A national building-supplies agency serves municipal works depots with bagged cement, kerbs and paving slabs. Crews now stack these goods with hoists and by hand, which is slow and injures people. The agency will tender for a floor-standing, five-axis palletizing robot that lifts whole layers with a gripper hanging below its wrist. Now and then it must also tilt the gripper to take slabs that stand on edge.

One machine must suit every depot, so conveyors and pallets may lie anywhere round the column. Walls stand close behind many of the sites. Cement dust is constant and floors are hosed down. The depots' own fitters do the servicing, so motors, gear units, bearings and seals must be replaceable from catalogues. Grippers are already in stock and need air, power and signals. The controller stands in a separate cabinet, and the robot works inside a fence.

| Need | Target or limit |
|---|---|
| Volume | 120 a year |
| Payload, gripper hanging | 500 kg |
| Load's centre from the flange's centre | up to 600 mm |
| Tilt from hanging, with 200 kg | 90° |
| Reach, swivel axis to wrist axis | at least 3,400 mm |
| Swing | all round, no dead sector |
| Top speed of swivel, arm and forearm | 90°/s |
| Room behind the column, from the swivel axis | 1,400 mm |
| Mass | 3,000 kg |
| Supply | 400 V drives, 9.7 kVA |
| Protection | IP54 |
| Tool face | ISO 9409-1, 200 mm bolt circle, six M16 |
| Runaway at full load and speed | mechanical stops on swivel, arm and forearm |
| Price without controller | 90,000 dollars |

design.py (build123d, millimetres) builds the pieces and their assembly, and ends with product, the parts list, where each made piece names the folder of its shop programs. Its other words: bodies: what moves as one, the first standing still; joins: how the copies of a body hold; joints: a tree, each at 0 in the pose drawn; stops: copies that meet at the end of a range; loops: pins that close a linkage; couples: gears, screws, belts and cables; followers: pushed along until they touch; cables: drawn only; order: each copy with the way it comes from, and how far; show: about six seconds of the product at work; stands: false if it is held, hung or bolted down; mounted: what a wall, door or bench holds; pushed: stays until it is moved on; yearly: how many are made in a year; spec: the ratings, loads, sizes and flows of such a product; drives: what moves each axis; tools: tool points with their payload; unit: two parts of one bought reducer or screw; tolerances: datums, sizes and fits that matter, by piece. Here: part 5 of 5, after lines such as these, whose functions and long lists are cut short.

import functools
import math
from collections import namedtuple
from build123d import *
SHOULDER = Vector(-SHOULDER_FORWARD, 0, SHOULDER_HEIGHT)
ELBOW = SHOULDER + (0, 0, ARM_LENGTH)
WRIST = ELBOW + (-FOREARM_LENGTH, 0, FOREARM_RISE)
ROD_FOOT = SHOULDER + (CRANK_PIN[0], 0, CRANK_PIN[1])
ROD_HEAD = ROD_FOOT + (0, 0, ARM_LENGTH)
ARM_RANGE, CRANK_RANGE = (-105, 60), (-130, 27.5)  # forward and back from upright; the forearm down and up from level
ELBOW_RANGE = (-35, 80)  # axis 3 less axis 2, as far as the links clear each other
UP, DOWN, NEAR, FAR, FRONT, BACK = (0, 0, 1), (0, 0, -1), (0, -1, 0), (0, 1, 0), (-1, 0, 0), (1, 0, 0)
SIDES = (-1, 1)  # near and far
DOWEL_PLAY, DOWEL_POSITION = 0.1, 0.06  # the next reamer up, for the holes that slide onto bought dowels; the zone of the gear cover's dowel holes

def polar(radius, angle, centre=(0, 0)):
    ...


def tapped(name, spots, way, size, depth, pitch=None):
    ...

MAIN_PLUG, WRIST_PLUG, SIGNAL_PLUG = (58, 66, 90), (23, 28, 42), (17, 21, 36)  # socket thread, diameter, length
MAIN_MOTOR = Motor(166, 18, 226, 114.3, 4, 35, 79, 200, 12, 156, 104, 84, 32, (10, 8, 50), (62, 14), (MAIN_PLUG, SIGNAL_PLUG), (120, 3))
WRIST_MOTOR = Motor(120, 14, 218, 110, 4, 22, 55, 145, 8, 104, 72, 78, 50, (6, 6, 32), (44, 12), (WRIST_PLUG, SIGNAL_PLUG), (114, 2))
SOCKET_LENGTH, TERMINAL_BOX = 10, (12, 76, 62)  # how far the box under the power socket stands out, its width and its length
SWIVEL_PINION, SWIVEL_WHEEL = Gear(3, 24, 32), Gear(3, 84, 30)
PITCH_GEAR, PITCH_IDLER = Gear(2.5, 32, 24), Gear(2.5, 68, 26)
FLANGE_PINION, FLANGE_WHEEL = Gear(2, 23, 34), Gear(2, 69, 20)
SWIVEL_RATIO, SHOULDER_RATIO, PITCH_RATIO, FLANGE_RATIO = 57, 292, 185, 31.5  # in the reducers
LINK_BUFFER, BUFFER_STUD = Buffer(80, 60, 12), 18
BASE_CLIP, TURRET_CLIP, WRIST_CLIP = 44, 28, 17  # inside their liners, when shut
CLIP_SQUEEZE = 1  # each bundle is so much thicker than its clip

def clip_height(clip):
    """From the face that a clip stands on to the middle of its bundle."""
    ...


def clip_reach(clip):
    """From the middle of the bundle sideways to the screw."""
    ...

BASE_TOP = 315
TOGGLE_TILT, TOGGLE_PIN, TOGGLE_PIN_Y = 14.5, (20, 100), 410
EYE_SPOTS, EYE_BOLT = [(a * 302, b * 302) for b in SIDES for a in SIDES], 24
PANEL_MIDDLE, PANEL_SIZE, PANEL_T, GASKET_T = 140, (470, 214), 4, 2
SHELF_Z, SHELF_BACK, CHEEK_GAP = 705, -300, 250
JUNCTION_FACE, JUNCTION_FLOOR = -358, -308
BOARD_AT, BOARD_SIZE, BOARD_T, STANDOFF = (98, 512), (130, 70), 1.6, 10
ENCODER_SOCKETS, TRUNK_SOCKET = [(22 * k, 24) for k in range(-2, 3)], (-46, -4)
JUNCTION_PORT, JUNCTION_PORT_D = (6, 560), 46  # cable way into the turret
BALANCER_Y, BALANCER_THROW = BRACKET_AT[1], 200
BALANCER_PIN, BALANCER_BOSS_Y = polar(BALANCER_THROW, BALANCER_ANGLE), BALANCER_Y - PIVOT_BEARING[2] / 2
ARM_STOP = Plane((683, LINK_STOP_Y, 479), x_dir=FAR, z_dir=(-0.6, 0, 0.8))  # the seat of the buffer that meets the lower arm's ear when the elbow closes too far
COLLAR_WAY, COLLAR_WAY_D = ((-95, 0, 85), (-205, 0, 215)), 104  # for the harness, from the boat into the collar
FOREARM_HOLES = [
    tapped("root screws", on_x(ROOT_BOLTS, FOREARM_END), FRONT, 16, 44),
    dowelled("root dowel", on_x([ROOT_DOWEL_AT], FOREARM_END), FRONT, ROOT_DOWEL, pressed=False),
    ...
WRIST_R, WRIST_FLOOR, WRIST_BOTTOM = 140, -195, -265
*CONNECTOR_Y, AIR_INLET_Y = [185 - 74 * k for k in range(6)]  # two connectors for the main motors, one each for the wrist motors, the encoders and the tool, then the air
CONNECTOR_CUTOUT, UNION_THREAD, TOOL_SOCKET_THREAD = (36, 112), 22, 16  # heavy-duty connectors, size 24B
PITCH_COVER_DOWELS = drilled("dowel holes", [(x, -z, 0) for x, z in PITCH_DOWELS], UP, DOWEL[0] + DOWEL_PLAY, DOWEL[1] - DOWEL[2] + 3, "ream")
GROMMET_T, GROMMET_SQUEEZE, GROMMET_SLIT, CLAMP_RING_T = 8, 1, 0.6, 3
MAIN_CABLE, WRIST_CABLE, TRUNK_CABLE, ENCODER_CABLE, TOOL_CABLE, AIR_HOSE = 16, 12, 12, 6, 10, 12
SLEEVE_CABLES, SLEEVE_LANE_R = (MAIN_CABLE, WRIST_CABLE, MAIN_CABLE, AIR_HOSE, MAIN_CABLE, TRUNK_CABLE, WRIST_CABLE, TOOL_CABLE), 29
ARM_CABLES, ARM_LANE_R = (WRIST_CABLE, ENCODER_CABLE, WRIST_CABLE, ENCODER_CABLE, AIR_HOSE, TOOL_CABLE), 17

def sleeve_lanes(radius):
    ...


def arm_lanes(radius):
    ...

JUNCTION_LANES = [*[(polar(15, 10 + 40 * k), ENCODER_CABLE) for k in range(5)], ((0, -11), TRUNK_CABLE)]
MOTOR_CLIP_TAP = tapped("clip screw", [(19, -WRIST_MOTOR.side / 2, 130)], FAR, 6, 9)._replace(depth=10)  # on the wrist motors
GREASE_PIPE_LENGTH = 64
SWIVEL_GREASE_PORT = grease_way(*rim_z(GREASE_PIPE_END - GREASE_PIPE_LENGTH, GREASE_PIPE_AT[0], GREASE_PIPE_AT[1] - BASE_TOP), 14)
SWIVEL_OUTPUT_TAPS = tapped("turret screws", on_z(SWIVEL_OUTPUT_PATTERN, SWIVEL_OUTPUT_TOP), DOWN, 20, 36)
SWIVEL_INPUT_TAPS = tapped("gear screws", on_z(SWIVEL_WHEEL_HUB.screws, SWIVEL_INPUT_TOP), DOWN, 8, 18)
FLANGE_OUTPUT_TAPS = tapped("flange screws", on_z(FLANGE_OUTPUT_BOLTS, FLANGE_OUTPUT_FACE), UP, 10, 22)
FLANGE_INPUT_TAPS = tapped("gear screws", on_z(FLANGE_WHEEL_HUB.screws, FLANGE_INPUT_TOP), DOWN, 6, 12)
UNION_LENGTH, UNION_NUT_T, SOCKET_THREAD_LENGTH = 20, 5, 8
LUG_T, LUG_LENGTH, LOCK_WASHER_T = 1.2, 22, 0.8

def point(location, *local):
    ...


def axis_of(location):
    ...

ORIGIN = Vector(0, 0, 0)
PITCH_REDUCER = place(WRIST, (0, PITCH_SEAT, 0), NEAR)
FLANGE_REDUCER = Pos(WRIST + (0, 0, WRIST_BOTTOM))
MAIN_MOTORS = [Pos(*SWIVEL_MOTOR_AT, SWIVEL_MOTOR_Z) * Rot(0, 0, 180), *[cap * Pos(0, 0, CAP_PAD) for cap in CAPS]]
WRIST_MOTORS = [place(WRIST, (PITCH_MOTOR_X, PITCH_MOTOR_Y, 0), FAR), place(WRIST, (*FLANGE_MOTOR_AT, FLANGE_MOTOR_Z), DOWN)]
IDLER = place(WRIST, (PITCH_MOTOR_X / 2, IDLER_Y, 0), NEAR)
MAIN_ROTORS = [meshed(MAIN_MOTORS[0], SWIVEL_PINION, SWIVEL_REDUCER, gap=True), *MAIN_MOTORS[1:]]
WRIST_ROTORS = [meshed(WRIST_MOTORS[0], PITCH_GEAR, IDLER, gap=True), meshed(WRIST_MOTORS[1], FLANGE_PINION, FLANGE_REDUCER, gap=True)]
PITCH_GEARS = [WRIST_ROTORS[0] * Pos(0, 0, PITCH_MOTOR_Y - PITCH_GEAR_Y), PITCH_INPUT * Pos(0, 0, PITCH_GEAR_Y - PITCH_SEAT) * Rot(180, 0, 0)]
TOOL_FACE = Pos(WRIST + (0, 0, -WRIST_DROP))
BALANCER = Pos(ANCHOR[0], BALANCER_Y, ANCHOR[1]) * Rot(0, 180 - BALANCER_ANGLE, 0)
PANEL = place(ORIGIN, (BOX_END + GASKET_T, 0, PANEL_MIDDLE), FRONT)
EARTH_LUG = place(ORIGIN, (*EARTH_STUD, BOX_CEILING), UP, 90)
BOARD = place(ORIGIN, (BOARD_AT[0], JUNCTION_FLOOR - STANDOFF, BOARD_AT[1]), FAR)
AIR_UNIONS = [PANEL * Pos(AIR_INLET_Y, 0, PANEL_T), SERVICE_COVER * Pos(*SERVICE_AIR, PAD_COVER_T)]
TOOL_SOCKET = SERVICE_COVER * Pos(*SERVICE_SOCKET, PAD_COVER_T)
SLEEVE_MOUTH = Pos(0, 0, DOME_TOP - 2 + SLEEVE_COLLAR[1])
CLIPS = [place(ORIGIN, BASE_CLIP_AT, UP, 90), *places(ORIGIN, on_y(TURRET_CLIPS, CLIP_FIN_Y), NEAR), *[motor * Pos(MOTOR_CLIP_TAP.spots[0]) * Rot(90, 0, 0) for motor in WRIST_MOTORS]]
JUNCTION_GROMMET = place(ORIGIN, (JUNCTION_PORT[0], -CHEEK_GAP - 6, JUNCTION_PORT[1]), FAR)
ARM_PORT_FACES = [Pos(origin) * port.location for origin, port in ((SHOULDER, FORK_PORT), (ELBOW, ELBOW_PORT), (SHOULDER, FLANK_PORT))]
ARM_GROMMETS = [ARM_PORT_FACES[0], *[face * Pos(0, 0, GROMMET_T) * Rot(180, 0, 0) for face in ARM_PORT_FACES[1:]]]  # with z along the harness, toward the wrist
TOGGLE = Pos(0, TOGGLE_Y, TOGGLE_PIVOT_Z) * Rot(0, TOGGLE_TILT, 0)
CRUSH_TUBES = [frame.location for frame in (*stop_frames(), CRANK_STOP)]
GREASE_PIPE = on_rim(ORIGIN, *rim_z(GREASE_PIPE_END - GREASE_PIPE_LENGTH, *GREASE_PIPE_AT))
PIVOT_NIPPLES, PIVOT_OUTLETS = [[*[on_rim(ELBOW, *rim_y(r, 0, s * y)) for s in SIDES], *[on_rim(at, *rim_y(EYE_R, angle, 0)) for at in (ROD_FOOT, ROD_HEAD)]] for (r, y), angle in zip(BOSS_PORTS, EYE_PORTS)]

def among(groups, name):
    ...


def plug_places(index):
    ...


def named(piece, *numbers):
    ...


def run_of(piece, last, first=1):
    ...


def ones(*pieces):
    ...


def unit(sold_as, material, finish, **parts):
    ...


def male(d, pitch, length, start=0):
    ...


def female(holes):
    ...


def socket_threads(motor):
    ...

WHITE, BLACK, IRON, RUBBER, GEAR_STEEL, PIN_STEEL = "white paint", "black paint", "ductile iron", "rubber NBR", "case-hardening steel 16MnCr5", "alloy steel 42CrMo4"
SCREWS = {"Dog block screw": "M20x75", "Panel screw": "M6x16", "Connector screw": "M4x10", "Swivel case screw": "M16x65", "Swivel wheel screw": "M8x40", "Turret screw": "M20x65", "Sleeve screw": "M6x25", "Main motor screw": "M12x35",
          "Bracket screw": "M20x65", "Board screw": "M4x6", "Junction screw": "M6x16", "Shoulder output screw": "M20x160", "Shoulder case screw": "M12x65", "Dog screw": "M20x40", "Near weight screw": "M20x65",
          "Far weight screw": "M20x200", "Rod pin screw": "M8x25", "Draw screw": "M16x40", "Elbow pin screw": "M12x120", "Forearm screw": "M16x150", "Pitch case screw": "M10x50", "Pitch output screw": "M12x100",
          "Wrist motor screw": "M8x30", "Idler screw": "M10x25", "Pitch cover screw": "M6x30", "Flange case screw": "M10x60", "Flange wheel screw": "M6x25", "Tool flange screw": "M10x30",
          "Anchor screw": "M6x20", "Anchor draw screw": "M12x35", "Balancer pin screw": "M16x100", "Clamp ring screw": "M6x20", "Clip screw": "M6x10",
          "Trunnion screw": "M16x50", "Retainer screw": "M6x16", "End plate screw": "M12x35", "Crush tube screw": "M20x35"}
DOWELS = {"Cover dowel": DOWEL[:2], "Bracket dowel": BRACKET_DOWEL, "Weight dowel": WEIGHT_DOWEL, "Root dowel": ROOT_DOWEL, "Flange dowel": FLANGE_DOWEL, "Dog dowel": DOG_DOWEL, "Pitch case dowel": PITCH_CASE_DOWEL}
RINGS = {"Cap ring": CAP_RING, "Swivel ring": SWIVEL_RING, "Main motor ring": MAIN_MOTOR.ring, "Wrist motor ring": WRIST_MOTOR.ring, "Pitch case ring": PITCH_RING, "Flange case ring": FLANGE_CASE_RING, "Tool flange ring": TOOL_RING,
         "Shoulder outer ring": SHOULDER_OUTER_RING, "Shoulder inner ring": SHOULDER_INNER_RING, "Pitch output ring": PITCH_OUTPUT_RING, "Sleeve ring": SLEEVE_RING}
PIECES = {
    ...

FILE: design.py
    **unit("taper roller bearing 30212, 60 x 110 x 23.75", "bearing steel 100Cr6", "ground steel", Rod_bearing_cup=290, Rod_bearing_cone=590),
    **unit("sealed toroidal roller bearing C 4020-2CS5V C3, 100 x 150 x 50, 355 kN dynamic, 530 kN static", "bearing steel 100Cr6", "ground steel", Nose_bearing_outer=2000, Nose_bearing_inner=1050),
    **unit("sealed toroidal roller bearing C 4024-2CS5V C3, 120 x 180 x 60, 530 kN dynamic, 880 kN static", "bearing steel 100Cr6", "ground steel", Hub_bearing_outer=3650, Hub_bearing_inner=1900),
    **unit("ball bearing 6008-2RS, 40 x 68 x 15", "bearing steel 100Cr6", "ground steel", Pinion_bearing_outer=120, Pinion_bearing_inner=75),
    "Idler bearing outer": {"bought": "BEARING 6005"}, "Idler bearing inner": {"bought": "BEARING 6005"},
    **unit("rotary shaft seal 130 x 180 x 12, type A, nbr", RUBBER, "black rubber", Elbow_seal=210), **unit("rotary shaft seal 125 x 160 x 13, type A, nbr", RUBBER, "black rubber", Elbow_inner_seal=170),
    **unit("rotary shaft seal 80 x 110 x 10, type A, nbr", RUBBER, "black rubber", Rod_seal=75), **unit("rotary shaft seal 60 x 80 x 8, type A, nbr", RUBBER, "black rubber", Sleeve_seal=39),
    **unit("rotary shaft seal 100 x 150 x 12, type A, nbr", RUBBER, "black rubber", Swivel_sleeve_seal=170), **unit("O-ring 455 x 3, nbr, laid round the gear room", RUBBER, "black rubber", Pitch_cover_ring=13),
    **{name: {"bought": f"ORING {bore}x{cord}", "material": RUBBER} for name, (bore, cord) in RINGS.items()},
    **{name: {"bought": f"ISO2338 {d}x{length}"} for name, (d, length) in DOWELS.items()},
    "Earth screw": {"bought": "ISO4017 M8x40", "finish": "zinc steel"}, "Earth nut": {"bought": "ISO4032 M8", "finish": "zinc steel"}, **unit("ring terminal DIN 46234 8-6, tinned", "copper", "steel", Earth_lug=3),
    **unit("serrated lock washer DIN 6798 A 8.4", "spring steel", "zinc steel", Earth_washer=1),
    **unit("parallel key DIN 6885 A 10 x 8 x 50", "steel C45", "steel", Main_key=30), **unit("parallel key DIN 6885 A 6 x 6 x 32", "steel C45", "steel", Wrist_key=9),
    **unit("external circlip DIN 471 25 x 1.2", "spring steel", "blackened steel", Circlip=2), **unit("eye bolt DIN580 M24, 1800 kg", "forged steel C15E", WHITE, Eye_bolt=809),
    **unit("polyurethane stop buffer 80 x 60 with M12 stud", "TPU", "white plastic", Link_buffer=480), **unit("grease nipple extension M10x1, 64 long", "steel", "zinc steel", Grease_pipe=58),
    **unit(f"rubber-lined harness clip DIN 3016 for {BASE_CLIP}", "steel", "zinc steel", Base_clip=35), **unit(f"rubber-lined harness clip DIN 3016 for {TURRET_CLIP}", "steel", "zinc steel", Turret_clip=26),
    **unit(f"rubber-lined harness clip DIN 3016 for {WRIST_CLIP}", "steel", "zinc steel", Wrist_clip=17), **unit("push-in bulkhead union for 12 hose, M22x1, with its nut", "brass C360", "steel", Air_union=75, Union_nut=10),
    **unit("panel socket M12, coding A, 5 pins, 60 V 4 A, with M16x1.5 thread", "brass C360", "steel", Tool_socket=22),
    **unit("hexagon standoff M4 x 10, male and female", "brass C360", "brass", Standoff=3),
    **unit("grease nipple DIN 71412 A M10x1", "steel", "zinc steel", Grease_nipple=7), **unit("screw plug DIN908 M10x1", "steel", "zinc steel", Drain_plug=7),
    **unit("heavy-duty bulkhead connector, size 24B, keyed, modular inserts 40 A 690 V", "aluminium", "grey paint", Base_connector=420),
    **unit("heavy-duty bulkhead connector, size 24B, keyed, 6 contacts of 100 A 690 V and 6 of 16 A", "aluminium", "grey paint", Main_connector=520),
    **unit("keyed motor and brake plug M58, 8 pins, 600 V 150 A", "zinc", "black plastic", Main_power_plug=720), **unit("keyed motor and brake plug M23, 8 pins, 600 V 30 A", "zinc", "black plastic", Wrist_power_plug=95),
    **unit("keyed encoder plug M17, 9 pins, 60 V", "zinc", "black plastic", Signal_plug=45),
    **{name: {"bought": f"ISO4762 {size}", "finish": "blackened steel" if name in ("Junction screw", "Main motor screw", "Tool flange screw") else "zinc steel"} for name, size in SCREWS.items()},
    "Oblong cover screw": {"bought": "ISO10642 M5x14", "finish": "zinc steel"}, "Swivel set screw": {"bought": "ISO4026 M8x12"}, "Pitch set screw": {"bought": "ISO4026 M6x10"},
}
THREADS = {
    "Main motor frame": socket_threads(MAIN_MOTOR), **{name: socket_threads(WRIST_MOTOR) + female(MOTOR_CLIP_TAP) for name in ("Pitch motor frame", "Flange motor frame")},
    **{name: [{"male": False, "d": plug[0], "pitch": 1, "from": [0, 0, 0], "to": [0, 0, SOCKET_LENGTH - 2]}] for name, plug in (("Main power plug", MAIN_PLUG), ("Wrist power plug", WRIST_PLUG), ("Signal plug", SIGNAL_PLUG))},
    "Swivel reducer output": female(SWIVEL_OUTPUT_TAPS), "Swivel reducer input": female(SWIVEL_INPUT_TAPS), "Flange reducer output": female(FLANGE_OUTPUT_TAPS), "Flange reducer input": female(FLANGE_INPUT_TAPS),
    "Eye bolt": male(EYE_BOLT, 3, 36), "Link buffer": male(12, 1.75, BUFFER_STUD), "Grease nipple": male(10, 1, 5.5), "Drain plug": male(10, 1, 8),
    "Swivel reducer case": female(SWIVEL_GREASE_PORT[0]), "Grease pipe": male(10, 1, 7) + female(tapped("nipple", [(0, 0, GREASE_PIPE_LENGTH)], DOWN, 10, 8, 1)),
    "Air union": male(UNION_THREAD, 1, UNION_LENGTH), "Union nut": female(tapped("union", [(0, 0, UNION_NUT_T)], DOWN, UNION_THREAD, UNION_NUT_T, 1)), "Tool socket": male(TOOL_SOCKET_THREAD, 1.5, SOCKET_THREAD_LENGTH),
    "Standoff": male(4, 0.7, 7) + female(tapped("board screw", [(0, 0, STANDOFF)], DOWN, 4, 7)),
}


def motor_parts(size, n):
    frame = f"Main motor frame-{n}" if size == "Main" else f"{('Pitch', 'Flange')[n - 1]} motor frame-1"
    return [frame, *[f"{size} motor {part}-{n}" for part in ("stator", "brake", "encoder")], *named(f"{size} motor bearing", 2 * n - 1, 2 * n)]


def case_parts(axis, n=1):
    return [f"{axis} reducer case-{n}", f"{axis} reducer seal-{n}", *named(f"{axis} main bearing", 2 * n - 1, 2 * n)]


def reducer_parts(axis, n=1):
    return [*case_parts(axis, n), f"{axis} reducer output-{n}", f"{axis} reducer input-{n}"]


def plugs(*numbers):
    return [f"Main power plug-{n}" if n < 4 else f"Wrist power plug-{n - 3}" for n in numbers] + named("Signal plug", *numbers)


BODIES = {
    "base": [*ones("Base", "Swivel foot seal", "Stop lever pin"), *case_parts("Swivel")],
    "stop lever": ["Stop lever-1"],
    "turret": [*ones("Turret", "Swivel reducer output", "Swivel sleeve", "Balancer bracket", "Anchor pin", "Junction board", "Junction cover", "Sleeve grommet", "Junction grommet"), "Eye bolt-5",
               *ones("Anchor bush", "Anchor draw screw", "Balancer bearing inner", "Sleeve ring", "Sleeve clamp ring"), *run_of("Anchor screw", 3), *run_of("Bracket dowel", 2), *run_of("Turret clip", 2), *named("Clip screw", 2, 3),
               *run_of("Turret screw", 14), *run_of("Sleeve screw", 4), *ones("Swivel ring", "Swivel sleeve seal", "Junction gasket"), *run_of("Main motor ring", 3), "Drain plug-6",
               *motor_parts("Main", 1), *motor_parts("Main", 2), *motor_parts("Main", 3), *run_of("Main motor screw", 12), *plugs(1, 2, 3), *run_of("Crush tube", 2), "Long crush tube-1", *run_of("Crush tube screw", 3), *run_of("Bracket screw", 3), *run_of("Standoff", 4),
               *run_of("Board screw", 4), *run_of("Junction screw", 5), *case_parts("Shoulder", 1), *case_parts("Shoulder", 2), *run_of("Cap ring", 2), *run_of("Shoulder cap", 2), *run_of("Shoulder case screw", 48),
               *named("Grease nipple", 2, 3), *run_of("Drain plug", 2)],
    "swivel input": [*ones("Swivel reducer input", "Swivel wheel"), *run_of("Swivel wheel screw", 6)],
    "swivel rotor": ones("Main motor rotor", "Main key", "Swivel pinion", "Swivel set screw"),
    "lower arm": [*ones("Lower arm", "Shoulder reducer output", "Stop dog", "Dog block screw", "Balancer pin", "Arm grommet"), *run_of("Shoulder output screw", 12), *run_of("Dog screw", 3),
                  *ones("Trunnion", "Hub bearing inner", "Hub spacer", "Nose bearing inner", "End plate"), *run_of("Trunnion screw", 12), *run_of("End plate screw", 4), *run_of("Dog dowel", 2),
                  *run_of("Elbow bearing cup", 2), *run_of("Elbow seal", 2), *run_of("Elbow inner seal", 2), *ones("Balancer pin screw", "Shoulder outer ring", "Shoulder inner ring"), "Balancer bearing inner-2",
                  "Link buffer-1", "Arm grommet-3", *named("Arm clamp ring", 1, 3), *run_of("Clamp ring screw", 4), *run_of("Clamp ring screw", 12, 9), *named("Grease nipple", 6, 7), *named("Drain plug", 7, 8)],
    "arm rotor": ["Main motor rotor-2", "Main key-2", "Shoulder reducer input-1"],
    "crank": [*ones("Crank", "Near weight", "Far weight", "Rod pin", "Pin bush", "Draw screw", "Cone spacer"), "Shoulder reducer output-2", *run_of("Shoulder output screw", 24, 13),
              *ones("Hub bearing outer", "Hub retainer", "Nose bearing outer", "Nose retainer"), *run_of("Retainer screw", 12),
              *run_of("Near weight screw", 3), *run_of("Far weight screw", 4), *run_of("Rod pin screw", 3), *named("Rod bearing cone", 1, 2),
              *run_of("Weight dowel", 4), "Link buffer-2", "Shoulder outer ring-2", "Shoulder inner ring-2"],
    "crank rotor": ["Main motor rotor-3", "Main key-3", "Shoulder reducer input-2"],
    "rod": ["Link rod-1", "Rod pin-2", "Pin bush-2", "Draw screw-2", "Cone spacer-2", *run_of("Rod pin screw", 6, 4), *named("Rod bearing cup", 1, 2), *named("Rod seal", 1, 2), *named("Rod bearing cone", 3, 4),
            "Grease nipple-8", "Drain plug-9"],
    "balancer cylinder": ones("Balancer cylinder", "Balancer bearing outer"),
    "balancer rod": ["Balancer rod-1", "Balancer bearing outer-2"],
    "forearm": [*ones("Elbow housing", "Forearm", "Pitch cover", "Idler pin", "Idler screw", "Circlip"), *case_parts("Pitch"), "Arm grommet-2", *run_of("Elbow spacer", 2), *run_of("Elbow bearing cone", 2), *run_of("Elbow pin", 2),
                *run_of("Elbow pin screw", 12), *named("Rod bearing cup", 3, 4), *named("Rod seal", 3, 4), *run_of("Forearm screw", 11), *run_of("Oblong cover", 3), *run_of("Oblong cover screw", 16),
                *run_of("Pitch case screw", 24), "Pitch case dowel-1", *motor_parts("Wrist", 1), *run_of("Wrist motor screw", 4), *plugs(4), *run_of("Idler bearing inner", 2), *run_of("Pitch cover screw", 9), "Grease nipple-4", "Drain plug-3",
                *ones("Wrist motor ring", "Pitch case ring", "Pitch cover ring"), *run_of("Cover dowel", 2), *ones("Root dowel", "Service cover", "Tool socket", "Wrist clip"), "Clip screw-4",
                "Air union-2", "Union nut-2", "Arm clamp ring-2", *run_of("Clamp ring screw", 8, 5), "Grease nipple-9", "Drain plug-10"],
    "pitch rotor": ones("Wrist motor rotor", "Wrist key", "Pitch gear", "Pitch set screw"),

    "pitch idler": ["Pitch idler-1", *run_of("Idler bearing outer", 2)],
    "pitch input": ["Pitch reducer input-1", "Wrist key-3", "Pitch gear-2", "Pitch set screw-2"],
    "wrist": [*ones("Wrist body", "Pitch reducer output", "Sleeve seal", "Flange case ring"), "Wrist motor ring-2", *case_parts("Flange"), *run_of("Pitch output screw", 12), *run_of("Flange case screw", 12), *motor_parts("Wrist", 2),
              *run_of("Wrist motor screw", 8, 5), *plugs(5), "Grease nipple-5", *named("Drain plug", 4, 5), *ones("Pitch output ring", "Pinion bearing outer"), "Wrist clip-2", "Clip screw-5"],
    "flange rotor": ["Wrist motor rotor-2", "Wrist key-2", "Flange pinion-1", "Pinion bearing inner-1"],
    "flange input": [*ones("Flange reducer input", "Flange wheel"), *run_of("Flange wheel screw", 6)],
    "flange": [*ones("Tool flange", "Flange reducer output", "Tool sleeve", "Tool flange ring", "Flange dowel"), *run_of("Tool flange screw", 12)],
}
JOINS = [
    ["Tool sleeve-1", "Tool flange-1", "press"], ["Sleeve seal-1", "Wrist body-1", "press"], ["Hub bearing outer-1", "Crank-1", "press"], ["Nose bearing outer-1", "Crank-1", "press"],
    *[[copy, "Lower arm-1", "press"] for piece in ("Elbow bearing cup", "Elbow seal", "Elbow inner seal") for copy in run_of(piece, 2)],
    *[[f"{piece}-{n}", "Link rod-1" if n < 3 else "Elbow housing-1", "press"] for piece in ("Rod bearing cup", "Rod seal") for n in (1, 2, 3, 4)],
    *[[copy, "Pitch idler-1", "press"] for copy in run_of("Idler bearing outer", 2)], *[[copy, "Idler pin-1", "press"] for copy in run_of("Idler bearing inner", 2)],
    ["Circlip-1", "Idler pin-1", "snap"], ["Pinion bearing outer-1", "Wrist body-1", "press"], ["Pinion bearing inner-1", "Flange pinion-1", "press"],
    ["Balancer bearing outer-1", "Balancer cylinder-1", "press"], ["Balancer bearing outer-2", "Balancer rod-1", "press"],
    *[[copy, "Turret-1", "press"] for copy in run_of("Bracket dowel", 2)], *[[copy, "Crank-1", "press"] for copy in run_of("Weight dowel", 4)],
    ["Root dowel-1", "Elbow housing-1", "press"], ["Flange dowel-1", "Tool flange-1", "press"],
    ["Swivel sleeve seal-1", "Swivel reducer output-1", "press"], *[[copy, "Forearm-1", "press"] for copy in run_of("Cover dowel", 2)],
    ["Junction grommet-1", "Turret-1", "press"], ["Stop lever pin-1", "Base-1", "press"],
    *[[copy, "Lower arm-1", "press"] for copy in run_of("Dog dowel", 2)], ["Pitch case dowel-1", "Forearm-1", "press"],
]


def hinge(name, on, moves, at, axis=FAR, **more):
    return {"name": name, "type": "hinge", "on": on, "moves": moves, "at": list(at), "axis": list(axis), **more}


def put(copies, way=None, travel=60):
    copies = [copies] if isinstance(copies, str) else copies
    return {"put": copies, "from": [round(v, 4) for v in way], "travel": travel} if way else {"put": copies}


def group(name, way, travel, *steps):
    return [{"group": name, "steps": list(steps)}, put("@" + name, way, travel)]


def fit_motor(size, n, pinion=None):
    """A motor gets its key, O-ring and pinion on the bench, then goes in along its axis."""
    rotor = (MAIN_ROTORS if size == "Main" else WRIST_ROTORS)[n - 1]
    out, steps = axis_of(rotor), [put([*motor_parts(size, n), f"{size} motor rotor-{n}"]), put(f"{size} key-{n}", point(rotor, 1, 0, 0) - rotor.position, 20)]
    steps.append(put(f"{size} motor ring-{n}", -out, 100))
    if pinion:
        steps += [put(pinion[0], -out, 90), put(pinion[1], point(rotor, 0, 1, 0) - rotor.position, 30)]
    return [*group(f"{size.lower()} motor {n}", out, 400, *steps), put(run_of(f"{size} motor screw", 4 * n, 4 * n - 3), out, 260)]


def fit_eye(first):
    """The bearings and seals of one end of the rod."""
    near, far = [[put([f"Rod bearing cup-{n}", f"Rod bearing cone-{n}"], way), put(f"Rod seal-{n}", way)] for n, way in ((first, NEAR), (first + 1, FAR))]
    return [*near, put(f"Cone spacer-{(first + 1) // 2}", FAR), *far]


def fit_rod_pin(n):
    """The bush goes in first and backs the near cone; the pin's nose picks up the cones and the spacer."""
    return [put(f"Pin bush-{n}", NEAR, 80), put(f"Rod pin-{n}", FAR, 160), put(run_of("Rod pin screw", 3 * n, 3 * n - 2), FAR), put(f"Draw screw-{n}", NEAR)]


def fit_grommet(n):
    out = axis_of(ARM_PORT_FACES[n - 1])
    return [put(f"Arm grommet-{n}", out, 30), put(f"Arm clamp ring-{n}", out, 30), put(run_of("Clamp ring screw", 4 * n, 4 * n - 3), out, 40)]


def fit_clip(copy, n):
    out = axis_of(CLIPS[n - 1])
    return [put(copy, out, 30), put(f"Clip screw-{n}", out, 60)]


def fit_grease_ports(k):
    return [put(f"Grease nipple-{k + 6}", axis_of(PIVOT_NIPPLES[k]), 20), put(f"Drain plug-{k + 7}", axis_of(PIVOT_OUTLETS[k]), 20)]


OUTWARD = ((1, NEAR), (2, FAR))
ORDER = [
    put("Base-1"), put("Stop lever-1", axis_of(TOGGLE), 260), put("Stop lever pin-1", FAR, 120), put(run_of("Eye bolt", 4), UP), put("Earth screw-1", UP), *[{"put": [copy], "path": [[0, 0, -30], [120, 0, 0]]} for copy in ones("Earth lug", "Earth washer", "Earth nut")],
    *[{"put": [copy], "path": [[0, 0, -30], [300, 0, 0]]} for copy in ones("Base clip", "Clip screw")],
    put("Panel gasket-1", BACK), *group("panel", BACK, 60, put("Connector panel-1"), put("Air union-1", BACK), put("Union nut-1", FRONT)), put(run_of("Panel screw", 6), BACK),
    put([*run_of("Main connector", 2), *run_of("Base connector", 3)], BACK), put(run_of("Connector screw", 20), BACK),
    *group("swivel reducer", UP, 150, put([*reducer_parts("Swivel"), "Swivel foot seal-1"]), put("Swivel sleeve seal-1", DOWN, 30), put("Swivel ring-1", UP, 30)),
    put(run_of("Swivel case screw", 16), UP, 90), put("Grease pipe-1", axis_of(GREASE_PIPE), 120), put("Grease nipple-1", axis_of(GREASE_PIPE), 40), put("Swivel wheel-1", UP), put(run_of("Swivel wheel screw", 6), UP),
    *group("turret", UP, 200, put("Turret-1"), put(run_of("Bracket dowel", 2), UP, 30)),
    put(run_of("Turret screw", 14), UP, 90), *group("swivel sleeve", UP, 320, put("Swivel sleeve-1"), put("Sleeve ring-1", DOWN, 280)),
    put("Sleeve grommet-1", UP, 30), put("Sleeve clamp ring-1", UP, 30), put(run_of("Sleeve screw", 4), UP), put("Drain plug-6", UP),
    *fit_motor("Main", 1, ones("Swivel pinion", "Swivel set screw")), {"put": plugs(1), "path": [[-12, 0, 0], [0, 0, 700]]},
    put("Balancer bracket-1", UP), put(run_of("Bracket screw", 3), UP, 330), put("Eye bolt-5", NEAR),
    *[put(f"{piece}-{n}", axis_of(tube), 100) for n, tube in enumerate(CRUSH_TUBES[:2], 1) for piece in ("Crush tube", "Crush tube screw")],
    *[put(copy, axis_of(CRUSH_TUBES[2]), 140) for copy in ("Long crush tube-1", "Crush tube screw-3")],
    *fit_clip("Turret clip-1", 2), *fit_clip("Turret clip-2", 3),
    put("Junction grommet-1", FAR, 30), put(run_of("Standoff", 4), NEAR), put("Junction board-1", NEAR), put(run_of("Board screw", 4), NEAR), put("Junction gasket-1", NEAR), put("Junction cover-1", NEAR), put(run_of("Junction screw", 5), NEAR),
    *group("arm", UP, 700, put("Lower arm-1"), *fit_grommet(1), *fit_grommet(3), put("Link buffer-1", BACK), *fit_grease_ports(0), *fit_grease_ports(1),
           put(run_of("Dog dowel", 2), NEAR, 30), put("Stop dog-1", NEAR), put([*run_of("Dog screw", 3), "Dog block screw-1"], NEAR, 90), put("Trunnion-1", FAR, 400), put(run_of("Trunnion screw", 12), FAR, 400),
           *group("balancer", FAR, 400, put(ones("Balancer cylinder", "Balancer rod")), *[put([f"Balancer bearing outer-{n}", f"Balancer bearing inner-{n}"], FAR) for n in (1, 2)]),
           put("Balancer pin-1", FAR, 130), put("Balancer pin screw-1", FAR, 130),
           {"group": "crank", "steps": [put("Crank-1"), put(ones("Hub bearing outer", "Hub bearing inner"), NEAR, 80), put("Hub retainer-1", NEAR), put(run_of("Retainer screw", 6), NEAR)]},
           {**put("@crank", FAR, 500), "turn": {"at": list(SHOULDER), "axis": list(FAR), "angle": 75}},
           put("Hub spacer-1", FAR, 280), put(ones("Nose bearing outer", "Nose bearing inner"), FAR, 130), put(ones("Nose retainer", "End plate"), FAR, 80),
           put([*run_of("Retainer screw", 12, 7), *run_of("End plate screw", 4)], FAR, 100)),
    *[step for n, way in OUTWARD for step in (
        *group(f"shoulder reducer {n}", way, 200, put(reducer_parts("Shoulder", n)), put([f"Shoulder outer ring-{n}", f"Shoulder inner ring-{n}"], -Vector(way), 20)),
        put(run_of("Shoulder output screw", 12 * n, 12 * n - 11), way, 220),
        *group(f"cap {n}", way, 100, put(f"Shoulder cap-{n}"), put(f"Cap ring-{n}", -Vector(way), 20), put([f"Grease nipple-{n + 1}", f"Drain plug-{n}"], way)),
        put(run_of("Shoulder case screw", 24 * n, 24 * n - 23), way, 100), *fit_motor("Main", n + 1))],
    put("Anchor bush-1", FAR), put("Anchor pin-1", NEAR, 120), put(run_of("Anchor screw", 3), NEAR), put("Anchor draw screw-1", FAR),
    *group("rod", UP, 300, put("Link rod-1"), *fit_eye(1), *fit_grease_ports(2)), *fit_rod_pin(1),
    *group("elbow", UP, 400, put("Elbow housing-1"), put("Root dowel-1", FRONT, 30), *fit_grommet(2), *fit_eye(3), *fit_grease_ports(3)),
    *[step for n, way in OUTWARD for step in (
        put(f"Elbow inner seal-{n}", way, 120), put(f"Elbow spacer-{n}", way, 130), put([f"Elbow bearing cup-{n}", f"Elbow bearing cone-{n}"], way, 100), put(f"Elbow pin-{n}", way, 150),
        put(run_of("Elbow pin screw", 6 * n, 6 * n - 5), way, 160), put(f"Elbow seal-{n}", way))],
    *fit_rod_pin(2),
    put("Forearm-1", FRONT), put(run_of("Forearm screw", 11), BACK, 170),
    put("Pitch case dowel-1", FAR, 110),
    *group("pitch reducer", FAR, 200, put(reducer_parts("Pitch")), put(ones("Pitch case ring", "Pitch output ring"), NEAR, 100), put("Wrist key-3", point(PITCH_GEARS[1], 1, 0, 0) - PITCH_GEARS[1].position, 20), put("Pitch gear-2", FAR),
           put("Pitch set screw-2", point(PITCH_GEARS[1], 0, 1, 0) - PITCH_GEARS[1].position, 30)),
    put(run_of("Pitch case screw", 24), FAR, 130), *fit_motor("Wrist", 1, ones("Pitch gear", "Pitch set screw")),
    put("Wrist body-1", NEAR, 300), put(run_of("Pitch output screw", 12), FAR, 180),
    put(run_of("Cover dowel", 2), FAR, 30), *group("pitch cover", FAR, 80, put("Pitch cover-1"), put("Pitch cover ring-1", NEAR, 20), put("Idler pin-1", NEAR), put("Idler screw-1", FAR),
           *group("idler", NEAR, 50, put("Pitch idler-1"), *[put([f"Idler bearing outer-{n}", f"Idler bearing inner-{n}"], NEAR) for n in (2, 1)]), put("Circlip-1", NEAR, 20), put(["Grease nipple-4", "Drain plug-3"], FAR)),
    put(run_of("Pitch cover screw", 9), FAR),
    put("Sleeve seal-1", DOWN, 80), *group("flange reducer", DOWN, 100, put(reducer_parts("Flange")), put("Flange case ring-1", UP), put("Flange wheel-1", UP), put(run_of("Flange wheel screw", 6), UP)), put(run_of("Flange case screw", 12), DOWN, 100),
    put("Tool flange ring-1", DOWN), *group("tool flange", DOWN, 60, put("Tool flange-1"), put("Flange dowel-1", UP, 30)), put(run_of("Tool flange screw", 12), DOWN), put("Tool sleeve-1", DOWN, 180), put(["Grease nipple-5", *named("Drain plug", 4, 5)], UP, 25),
    *group("flange pinion", UP, 150, put("Flange pinion-1"), put(ones("Pinion bearing outer", "Pinion bearing inner"), UP, 80)), *fit_motor("Wrist", 2), *fit_clip("Wrist clip-1", 4), *fit_clip("Wrist clip-2", 5),
    put(run_of("Weight dowel", 2), NEAR, 30), put(run_of("Weight dowel", 4, 3), FAR, 30), put("Near weight-1", NEAR), put(run_of("Near weight screw", 3), FAR, 200),
    put("Far weight-1", FAR, 260), put(run_of("Far weight screw", 4), FAR, 260), put("Link buffer-2", ARM_STOP.z_dir, 30),
    *[{"put": plugs(n), "path": [[12, 0, 0], [0, s * 200, 0]]} for n, s in ((2, -1), (3, 1))], put(plugs(4, 5), BACK, 20),
    put(run_of("Oblong cover", 2), NEAR), put(run_of("Oblong cover screw", 8), NEAR), put("Oblong cover-3", FAR),
    *group("service cover", FAR, 60, put("Service cover-1"), put(["Air union-2", "Tool socket-1"], FAR), put("Union nut-2", NEAR)), put(run_of("Oblong cover screw", 16, 9), FAR),
]


def cable(d, *stations, finish="light grey rubber"):
    """Stations are (body, point) or (body, point, direction); a cable runs smoothly through them."""
    points = [Vector(s[1]) for s in stations]
    through = []
    for k, station in enumerate(stations):
        way = Vector(station[2]) if len(station) > 2 else (points[k + 1] - points[k]).normalized() + (points[k] - points[k - 1]).normalized()
        through.append([station[0], [round(v, 1) for v in points[k]], [round(v, 3) for v in way.normalized()]])
    return {"d": d, "finish": finish, "through": through}


def plug_end(body, index, motor):
    at = plug_places(index)[motor]
    return body, point(at, 0, 0, (MAIN_MOTOR if motor < 3 else WRIST_MOTOR).plugs[index][2]), -axis_of(at)


def through(body, grommet, spot, sense=1):
    """Two stations, on both sides of a grommet's hole."""
    return [(body, point(grommet, *spot, GROMMET_T / 2 + s * sense * 7), axis_of(grommet) * sense) for s in SIDES]


def from_board(k):
    """From an encoder plug of the junction board out through the port behind it."""
    (u, v), _ = JUNCTION_LANES[k]
    plug, y, z = point(BOARD, *ENCODER_SOCKETS[k], 12), JUNCTION_FLOOR - (30, 30, 37, 44, 44)[k], JUNCTION_PORT[1] + v
    lane = [("turret", (JUNCTION_PORT[0] + u + 32, y, z), FRONT)] if k else []
    return [("turret", plug, (-2, -0.4 * k - 1.5 * (not k), 2)), *lane, ("turret", (JUNCTION_PORT[0] + u, JUNCTION_FLOOR + 1, z), FAR), *through("turret", JUNCTION_GROMMET, (u, v), -1)]


def on(body, origin, *spots):
    return [(body, origin + spot) for spot in spots]


def in_clip(body, n, clip):
    """The point in the middle of a clip, and the line through it."""
    return body, point(CLIPS[n], -clip_reach(clip), 0, clip_height(clip)), point(CLIPS[n], 0, 1, 0) - CLIPS[n].position


def clip_lanes(clip, cables, angles):
    """The lanes of cables that lie side by side, pressed into a clip's liner."""
    return [polar((clip + CLIP_SQUEEZE - d) / 2, angle) for d, angle in zip(cables, angles)]


def bundled(middle, lane, across=BACK):
    """The stations of one lane of a bundle that follows the middle points (body, point, perhaps direction); the first and the last only give the direction."""
    u, stations = Vector(across), []
    for (_, before, *_), (body, here, *given), (_, after, *_) in zip(middle, middle[1:], middle[2:]):
        way = ((here - before).normalized() + (after - here).normalized()).normalized()
        if given:
            way = given[0] * math.copysign(1, given[0].dot(way))
        u = (u - way * u.dot(way)).normalized()
        stations.append((body, here + u * lane[0] + way.cross(u) * lane[1], way))
    return stations


def bundled_back(middle, lane):
    """The same, with the lanes counted from the last point."""
    return [(body, at, -way) for body, at, way in bundled(middle[::-1], (lane[0], -lane[1]))[::-1]]


# The harness is held at both ends of each moving span, by a clip or a squeezed grommet, and hangs free between them
BASE_LOOP = [*on("base", ORIGIN, (500, 34, 198)), in_clip("base", 0, BASE_CLIP),  # axis 1: 1.4 m to the sleeve's grommet, which twist by 130 degrees a metre
             *on("base", ORIGIN, (205, 70, 160), (90, 205, 125), (-50, 240, 105), (-180, 140, 80), (-215, -15, 60), (-130, -110, 60), (-25, -60, 130), (0, 0, 250), (0, 0, 400))]
TURRET_LOOP = [*on("turret", ORIGIN, (-10, 20, 560), (10, 130, 640), (60, 235, 730), (15, 288, 845)), in_clip("turret", 1, TURRET_CLIP), in_clip("turret", 2, TURRET_CLIP),
               *on("turret", SHOULDER, (305, 290, 300)), *on("lower arm", SHOULDER, (295, 300, 490), (150, 305, 545), (30, 300, 420), (-10, 215, 325), (-10, 150, 325))]  # axis 2: 0.93 m, which lie on the fixed drum when the arm is forward
ARM_RISE = on("lower arm", SHOULDER, (-10, 200, 325), (-10, 120, 329), (-15, 25, 400), (-5, -70, 560), (10, -100, 680), (10, -78, 748), (10, -60, 790))
# The elbow: 0.5 m in a loose bow. Its grommets lie 0.29 m apart in the middle of the range and 0.36 m at both ends, where the outer lane needs 0.4 m
ELBOW_BOW = [(body, SHOULDER + spot, Vector(way).normalized()) for body, spot, way in (
    ("lower arm", (10, -60, 790), UP), ("lower arm", (-75, -55, 885), (-5, -3, 4)), ("lower arm", (-100, -105, 925), (1, -8, 8)), ("forearm", (60, -85, 1035), (0, 7, 4)), ("forearm", (45, -45, 1090), UP))]
FOREARM_RUN = [*on("forearm", ELBOW, (35, -40, -75), (-20, -20, 0), *COLLAR_WAY, (-315, 0, 290)), *on("forearm", WRIST, (1650, 0, -70), (900, 0, -85), (700, 0, -85))]
WRIST_LOOP = [*on("forearm", WRIST, (700, 40, -85), (440, 82, -75), (320, 115, -76)), in_clip("forearm", 3, WRIST_CLIP),  # axis 5: 0.53 m on the open side
              *on("forearm", WRIST, (245, -110, -95), (190, -178, -160)), *on("wrist", WRIST, (90, -180, -165), (35, -166, -100)), in_clip("wrist", 4, WRIST_CLIP), *on("wrist", WRIST, (130, -240, 80), (175, -185, 70))]
BASE_BUNDLE = [*clip_lanes(BASE_CLIP, SLEEVE_CABLES[:-1], (59, 112, 165, 218, 271, 324, 17)), (0, 0)]
TURRET_BUNDLE = clip_lanes(TURRET_CLIP, ARM_CABLES, (16, 68, 120, 172, 224, 300))
WRIST_BUNDLE = clip_lanes(WRIST_CLIP, (WRIST_CABLE, ENCODER_CABLE), (90, 270))
ARM_BUNDLE_R = 11.2  # of the lanes in the elbow's bow


def from_panel(connector, level):
    return "base", point(PANEL, CONNECTOR_Y[connector], level, PANEL_T - 20), FRONT


def riser(k):
    """Through the base's clip, round its loop, and up through the swivel sleeve and its grommet."""
    x, y = sleeve_lanes(SLEEVE_LANE_R)[k]
    return [*bundled_back(BASE_LOOP, BASE_BUNDLE[k]), *[("turret", (x, y, SLEEVE_MOUTH.position.Z + z), UP) for z in (-20, 10)]]


def arm_run(k):
    """Up behind the far drum, through a loop to the lower arm's flank, up the arm, through the elbow housing and down the forearm."""
    close, lane = arm_lanes(ARM_BUNDLE_R)[k], arm_lanes(ARM_LANE_R)[k]
    return [*bundled_back(TURRET_LOOP, TURRET_BUNDLE[k])[:-1], *through("lower arm", ARM_GROMMETS[2], lane), *bundled(ARM_RISE, lane), *through("lower arm", ARM_GROMMETS[0], lane),
            *bundled(ELBOW_BOW, close, (5, 3, 0)), *through("forearm", ARM_GROMMETS[1], lane), *bundled(FOREARM_RUN, lane)]


# Supply, from the controller's cabinet (9.7 kVA on average), whose two-channel stop circuit cuts all drivers and brake outputs:
#   motor rail, three-phase 400 V from one servo driver an axis
#     axes 1, 2 and 3: 36 A rated and 93 A peak; contacts of 100 A in Main connector-1 (axes 1 and 2) and -2 (axis 3), cores of 6 mm2, plugs of 150 A
#     axes 5 and 6: 13.5 A rated and 29 A peak; contacts of 40 A in Base connector-1, cores of 2.5 mm2, plugs of 30 A
#   protective earth, from Main connector-2 to the base's own stud, and as a core of each motor's cable to its frame
#   brake rail, 24 V 5 A, one output a brake, in the motor's own connector and cable
#   encoder rail, 5 V 1 A, with one serial pair an encoder, which also reports the winding's thermistor; Base connector-2, the trunk, the junction board
#   backup rail, 0.2 mA for the five encoders' turn counters: from the encoder rail while it is on, then from the junction board's capacitor and its 3.6 V cell
#   tool line, 24 V 4 A and signals, from Base connector-3 to the tool socket; air, 6 bar, from union to union; the gripper's own lines go on from there through the flange's bore
CABLES = [
    cable(MAIN_CABLE, from_panel(0, 20), *riser(2), ("turret", (-62, 5, 557), (-7, 0, 4)), ("turret", (-95, 2, 615), UP), plug_end("turret", 0, 0)),  # axis 1 motor and brake
    cable(MAIN_CABLE, from_panel(0, -20), *riser(4), ("turret", (55, -190, 700)), ("turret", (70, -340, 790)), ("turret", (-30, -570, 975)), plug_end("turret", 0, 1)),  # axis 2 motor and brake
    cable(MAIN_CABLE, from_panel(1, 0), *riser(0), ("turret", (70, 140, 620)), ("turret", (140, 300, 750)), ("turret", (-20, 570, 975)), plug_end("turret", 0, 2)),  # axis 3 motor and brake
    cable(WRIST_CABLE, from_panel(2, 20), *riser(1), *arm_run(0), plug_end("forearm", 0, 3)),  # axis 5 motor and brake
    cable(WRIST_CABLE, from_panel(2, -20), *riser(6), *arm_run(2), *bundled(WRIST_LOOP, WRIST_BUNDLE[0], UP), ("wrist", WRIST + (205, -140, 50)), plug_end("wrist", 0, 4)),  # axis 6 motor and brake
    cable(TRUNK_CABLE, from_panel(3, 0), *riser(5), ("turret", (14, -110, 575)), *through("turret", JUNCTION_GROMMET, JUNCTION_LANES[5][0]),
          ("turret", point(JUNCTION_GROMMET, *JUNCTION_LANES[5][0], -CHEEK_GAP - 6 - JUNCTION_FLOOR), NEAR),
          ("turret", point(BOARD, *TRUNK_SOCKET, 16), (1, 0, -1))),  # encoder trunk; past the grommet it is stripped to its thin cores, which bend more tightly
    cable(ENCODER_CABLE, *from_board(0), ("turret", (10, -110, 660)), ("turret", (-10, -30, 730)), plug_end("turret", 1, 0)),  # axis 1 encoder
    cable(ENCODER_CABLE, *from_board(1), ("turret", (70, -195, 640)), ("turret", (90, -340, 775)), ("turret", (-30, -610, 980)), plug_end("turret", 1, 1)),  # axis 2 encoder
    cable(ENCODER_CABLE, *from_board(2), ("turret", (45, -60, 610)), ("turret", (60, 130, 625)), ("turret", (150, 310, 740)), ("turret", (-20, 610, 980)), plug_end("turret", 1, 2)),  # axis 3 encoder
    cable(ENCODER_CABLE, *from_board(3), *arm_run(1), plug_end("forearm", 1, 3)),  # axis 5 encoder
    cable(ENCODER_CABLE, *from_board(4), *arm_run(3), *bundled(WRIST_LOOP, WRIST_BUNDLE[1], UP), ("wrist", WRIST + (150, -125, 90)), plug_end("wrist", 1, 4)),  # axis 6 encoder
    cable(TOOL_CABLE, from_panel(4, 0), *riser(7), *arm_run(5), ("forearm", point(TOOL_SOCKET, 0, 0, -SOCKET_THREAD_LENGTH), FAR)),  # tool line
    cable(AIR_HOSE, ("base", point(AIR_UNIONS[0], 0, 0, -UNION_LENGTH), FRONT), *riser(3), *arm_run(4), ("forearm", point(AIR_UNIONS[1], 0, 0, -UNION_LENGTH), FAR), finish="blue plastic"),  # air for the gripper
    cable(6, from_panel(1, 48), ("base", point(EARTH_LUG, LUG_LENGTH, 0, 3.4), point(EARTH_LUG, -1, 0, 0) - EARTH_LUG.position), finish="green rubber"),  # protective earth
]
BALANCER_WAY = point(BALANCER, 1, 0, 0) - BALANCER.position


def palletize(swivel, arm, crank, flange, seconds):
    return {"move": {"axis 1": swivel, "axis 2": arm, "axis 3": crank, "axis 5": -crank, "axis 6": flange}, "seconds": seconds}


def close_holes(holes):
    return {"features": [{"at": list(Vector(spot) + Vector(holes.way) * holes.depth / 2), "size": "H7", "position": DOWEL_POSITION} for spot in holes.spots]}


TOLERANCES = {"Forearm": close_holes(*among(FOREARM_HOLES, "gear cover dowels")), "Pitch cover": close_holes(PITCH_COVER_DOWELS)}

product = {
    "name": "Five-axis palletizing robot, 500 kg",
    "yearly": 120,
    "pieces": {name: {**entry, **({"threads": THREADS[name]} if name in THREADS else {})} for name, entry in PIECES.items()},
    "bodies": BODIES,
    "joins": JOINS,
    "tolerances": TOLERANCES,
    "joints": [
        hinge("axis 1", "base", "turret", (0, 0, BASE_TOP), UP, range=[-180, 180]),
        hinge("stop lever", "base", "stop lever", TOGGLE.position, range=[-2 * TOGGLE_TILT, 0]),  # it lies on one ledge until the dog tilts it over to the other
        # Crush tubes stand just beyond both ends of axis 2 and the upper end of axis 3, and buffers beyond both ends of the elbow
        hinge("axis 2", "turret", "lower arm", SHOULDER, range=list(ARM_RANGE)),
        hinge("axis 3", "turret", "crank", SHOULDER, range=list(CRANK_RANGE)),
        hinge("axis 5", "forearm", "wrist", WRIST, range=[-30, 210]),  # 120 each way from the forearm's line
        hinge("axis 6", "wrist", "flange", WRIST + (0, 0, WRIST_BOTTOM), UP, range=[-210, 210]),  # with the gripper's lines through the bore; 360 each way without them
        hinge("elbow", "lower arm", "forearm", ELBOW, range=list(ELBOW_RANGE), after={"axis 2": CRANK_RANGE[1] - ELBOW_RANGE[1]}),
        hinge("rod foot", "crank", "rod", ROD_FOOT),
        hinge("balancer swing", "turret", "balancer cylinder", BALANCER.position),
        {"name": "balancer stroke", "type": "slide", "on": "balancer cylinder", "moves": "balancer rod", "at": list(BALANCER.position), "axis": list(BALANCER_WAY), "range": [-6, 308]},
        hinge("swivel input", "turret", "swivel input", (0, 0, BASE_TOP), UP),
        hinge("swivel rotor", "turret", "swivel rotor", MAIN_MOTORS[0].position, UP),
        hinge("arm rotor", "turret", "arm rotor", MAIN_MOTORS[1].position),
        hinge("crank rotor", "turret", "crank rotor", MAIN_MOTORS[2].position),
        hinge("pitch input", "forearm", "pitch input", PITCH_REDUCER.position),
        hinge("pitch idler", "forearm", "pitch idler", IDLER.position),
        hinge("pitch rotor", "forearm", "pitch rotor", WRIST_MOTORS[0].position),
        hinge("flange input", "wrist", "flange input", FLANGE_REDUCER.position, UP),
        hinge("flange rotor", "wrist", "flange rotor", WRIST_MOTORS[1].position, UP),
    ],
    "stops": [{"joint": "stop lever", "at": at, "between": ones("Stop lever", "Base")} for at in (-2 * TOGGLE_TILT, 0)],
    "followers": [{"joint": "stop lever", "between": ones("Stop lever", "Turret"), "pushed": True}],
    "loops": [
        {"between": ["rod", "forearm"], "at": list(ROD_HEAD), "axis": list(FAR)},
        {"between": ["balancer rod", "lower arm"], "at": list(SHOULDER + (BALANCER_PIN[0], BALANCER_Y, BALANCER_PIN[1])), "axis": list(FAR)},
    ],
    "couples": [
        {"follows": "swivel input", "drive": "axis 1", "ratio": SWIVEL_RATIO, "between": ones("Swivel reducer input", "Swivel reducer output"), "unit": True},
        {"follows": "swivel rotor", "drive": "swivel input", "ratio": -SWIVEL_WHEEL.teeth / SWIVEL_PINION.teeth, "between": ones("Swivel pinion", "Swivel wheel")},
        *[{"follows": rotor, "drive": axis, "ratio": SHOULDER_RATIO, "between": [f"Shoulder reducer input-{n}", f"Shoulder reducer output-{n}"], "unit": True} for n, rotor, axis in ((1, "arm rotor", "axis 2"), (2, "crank rotor", "axis 3"))],
        {"follows": "pitch input", "drive": "axis 5", "ratio": PITCH_RATIO, "between": ones("Pitch reducer input", "Pitch reducer output"), "unit": True},
        {"follows": "pitch idler", "drive": "pitch input", "ratio": -PITCH_GEAR.teeth / PITCH_IDLER.teeth, "between": ["Pitch idler-1", "Pitch gear-2"]},
        {"follows": "pitch rotor", "drive": "pitch idler", "ratio": -PITCH_IDLER.teeth / PITCH_GEAR.teeth, "between": ["Pitch gear-1", "Pitch idler-1"]},
        {"follows": "flange input", "drive": "axis 6", "ratio": FLANGE_RATIO, "between": ones("Flange reducer input", "Flange reducer output"), "unit": True},
        {"follows": "flange rotor", "drive": "flange input", "ratio": -FLANGE_WHEEL.teeth / FLANGE_PINION.teeth, "between": ones("Flange pinion", "Flange wheel")},
    ],
    # No more than motor torque x ratio x 0.85, nor than the reducer bears. With the full payload hanging, axis 2 holds up to 8.1 kN m beside the balancer,
    # and axis 3 holds 6.4 kN m with the forearm level and 7.5 at most, or 11.0 with the wrist's rated moment as well (44 N m at the motor); the brake of each holds 23.4 kN m.
    # Their main bearings, rated 15 kN m, are tilted by 8 kN m at rest, 11 with axis 1 at its rated torque and under 15 at its peak. The speeds are the highest of a move.
    "drives": [
        {"joint": "axis 1", "by": ["Main motor stator-1", "Main motor rotor-1"], "rated": 7000, "peak": 17500, "speed": 90, "brake": True},
        {"joint": "axis 2", "by": ["Main motor stator-2", "Main motor rotor-2"], "rated": 11000, "peak": 21000, "speed": 90, "brake": True},
        {"joint": "axis 3", "by": ["Main motor stator-3", "Main motor rotor-3"], "rated": 11000, "peak": 21000, "speed": 90, "brake": True},
        {"joint": "axis 5", "by": ["Wrist motor stator-1", "Wrist motor rotor-1"], "rated": 3450, "peak": 7000, "speed": 110, "brake": True},
        {"joint": "axis 6", "by": ["Wrist motor stator-2", "Wrist motor rotor-2"], "rated": 1725, "peak": 3900, "speed": 180, "brake": True},
    ],
    "tools": [{"on": "Tool flange-1", "at": list(TOOL_FACE.position), "payload_kg": 500}],
    "cables": CABLES,
    "order": ORDER,
    "show": [palletize(-35, -42, -52, 30, 1.3), palletize(-35, -14, -12, 30, 0.9), palletize(150, -10, -8, -120, 2.2), palletize(150, -60, -40, -180, 1.1), palletize(150, -20, -10, -180, 0.9), palletize(0, 0, 0, 0, 1.8)],
    "stands": False,
    "mounted": ["Base-1"],
    "spec": {"grams": 3000000, "volts": 400, "watts": 9700, "ip": 54, "mates": [["Tool flange-1", "PCD 200"]]},  # the power is rated as 9.7 kVA
}
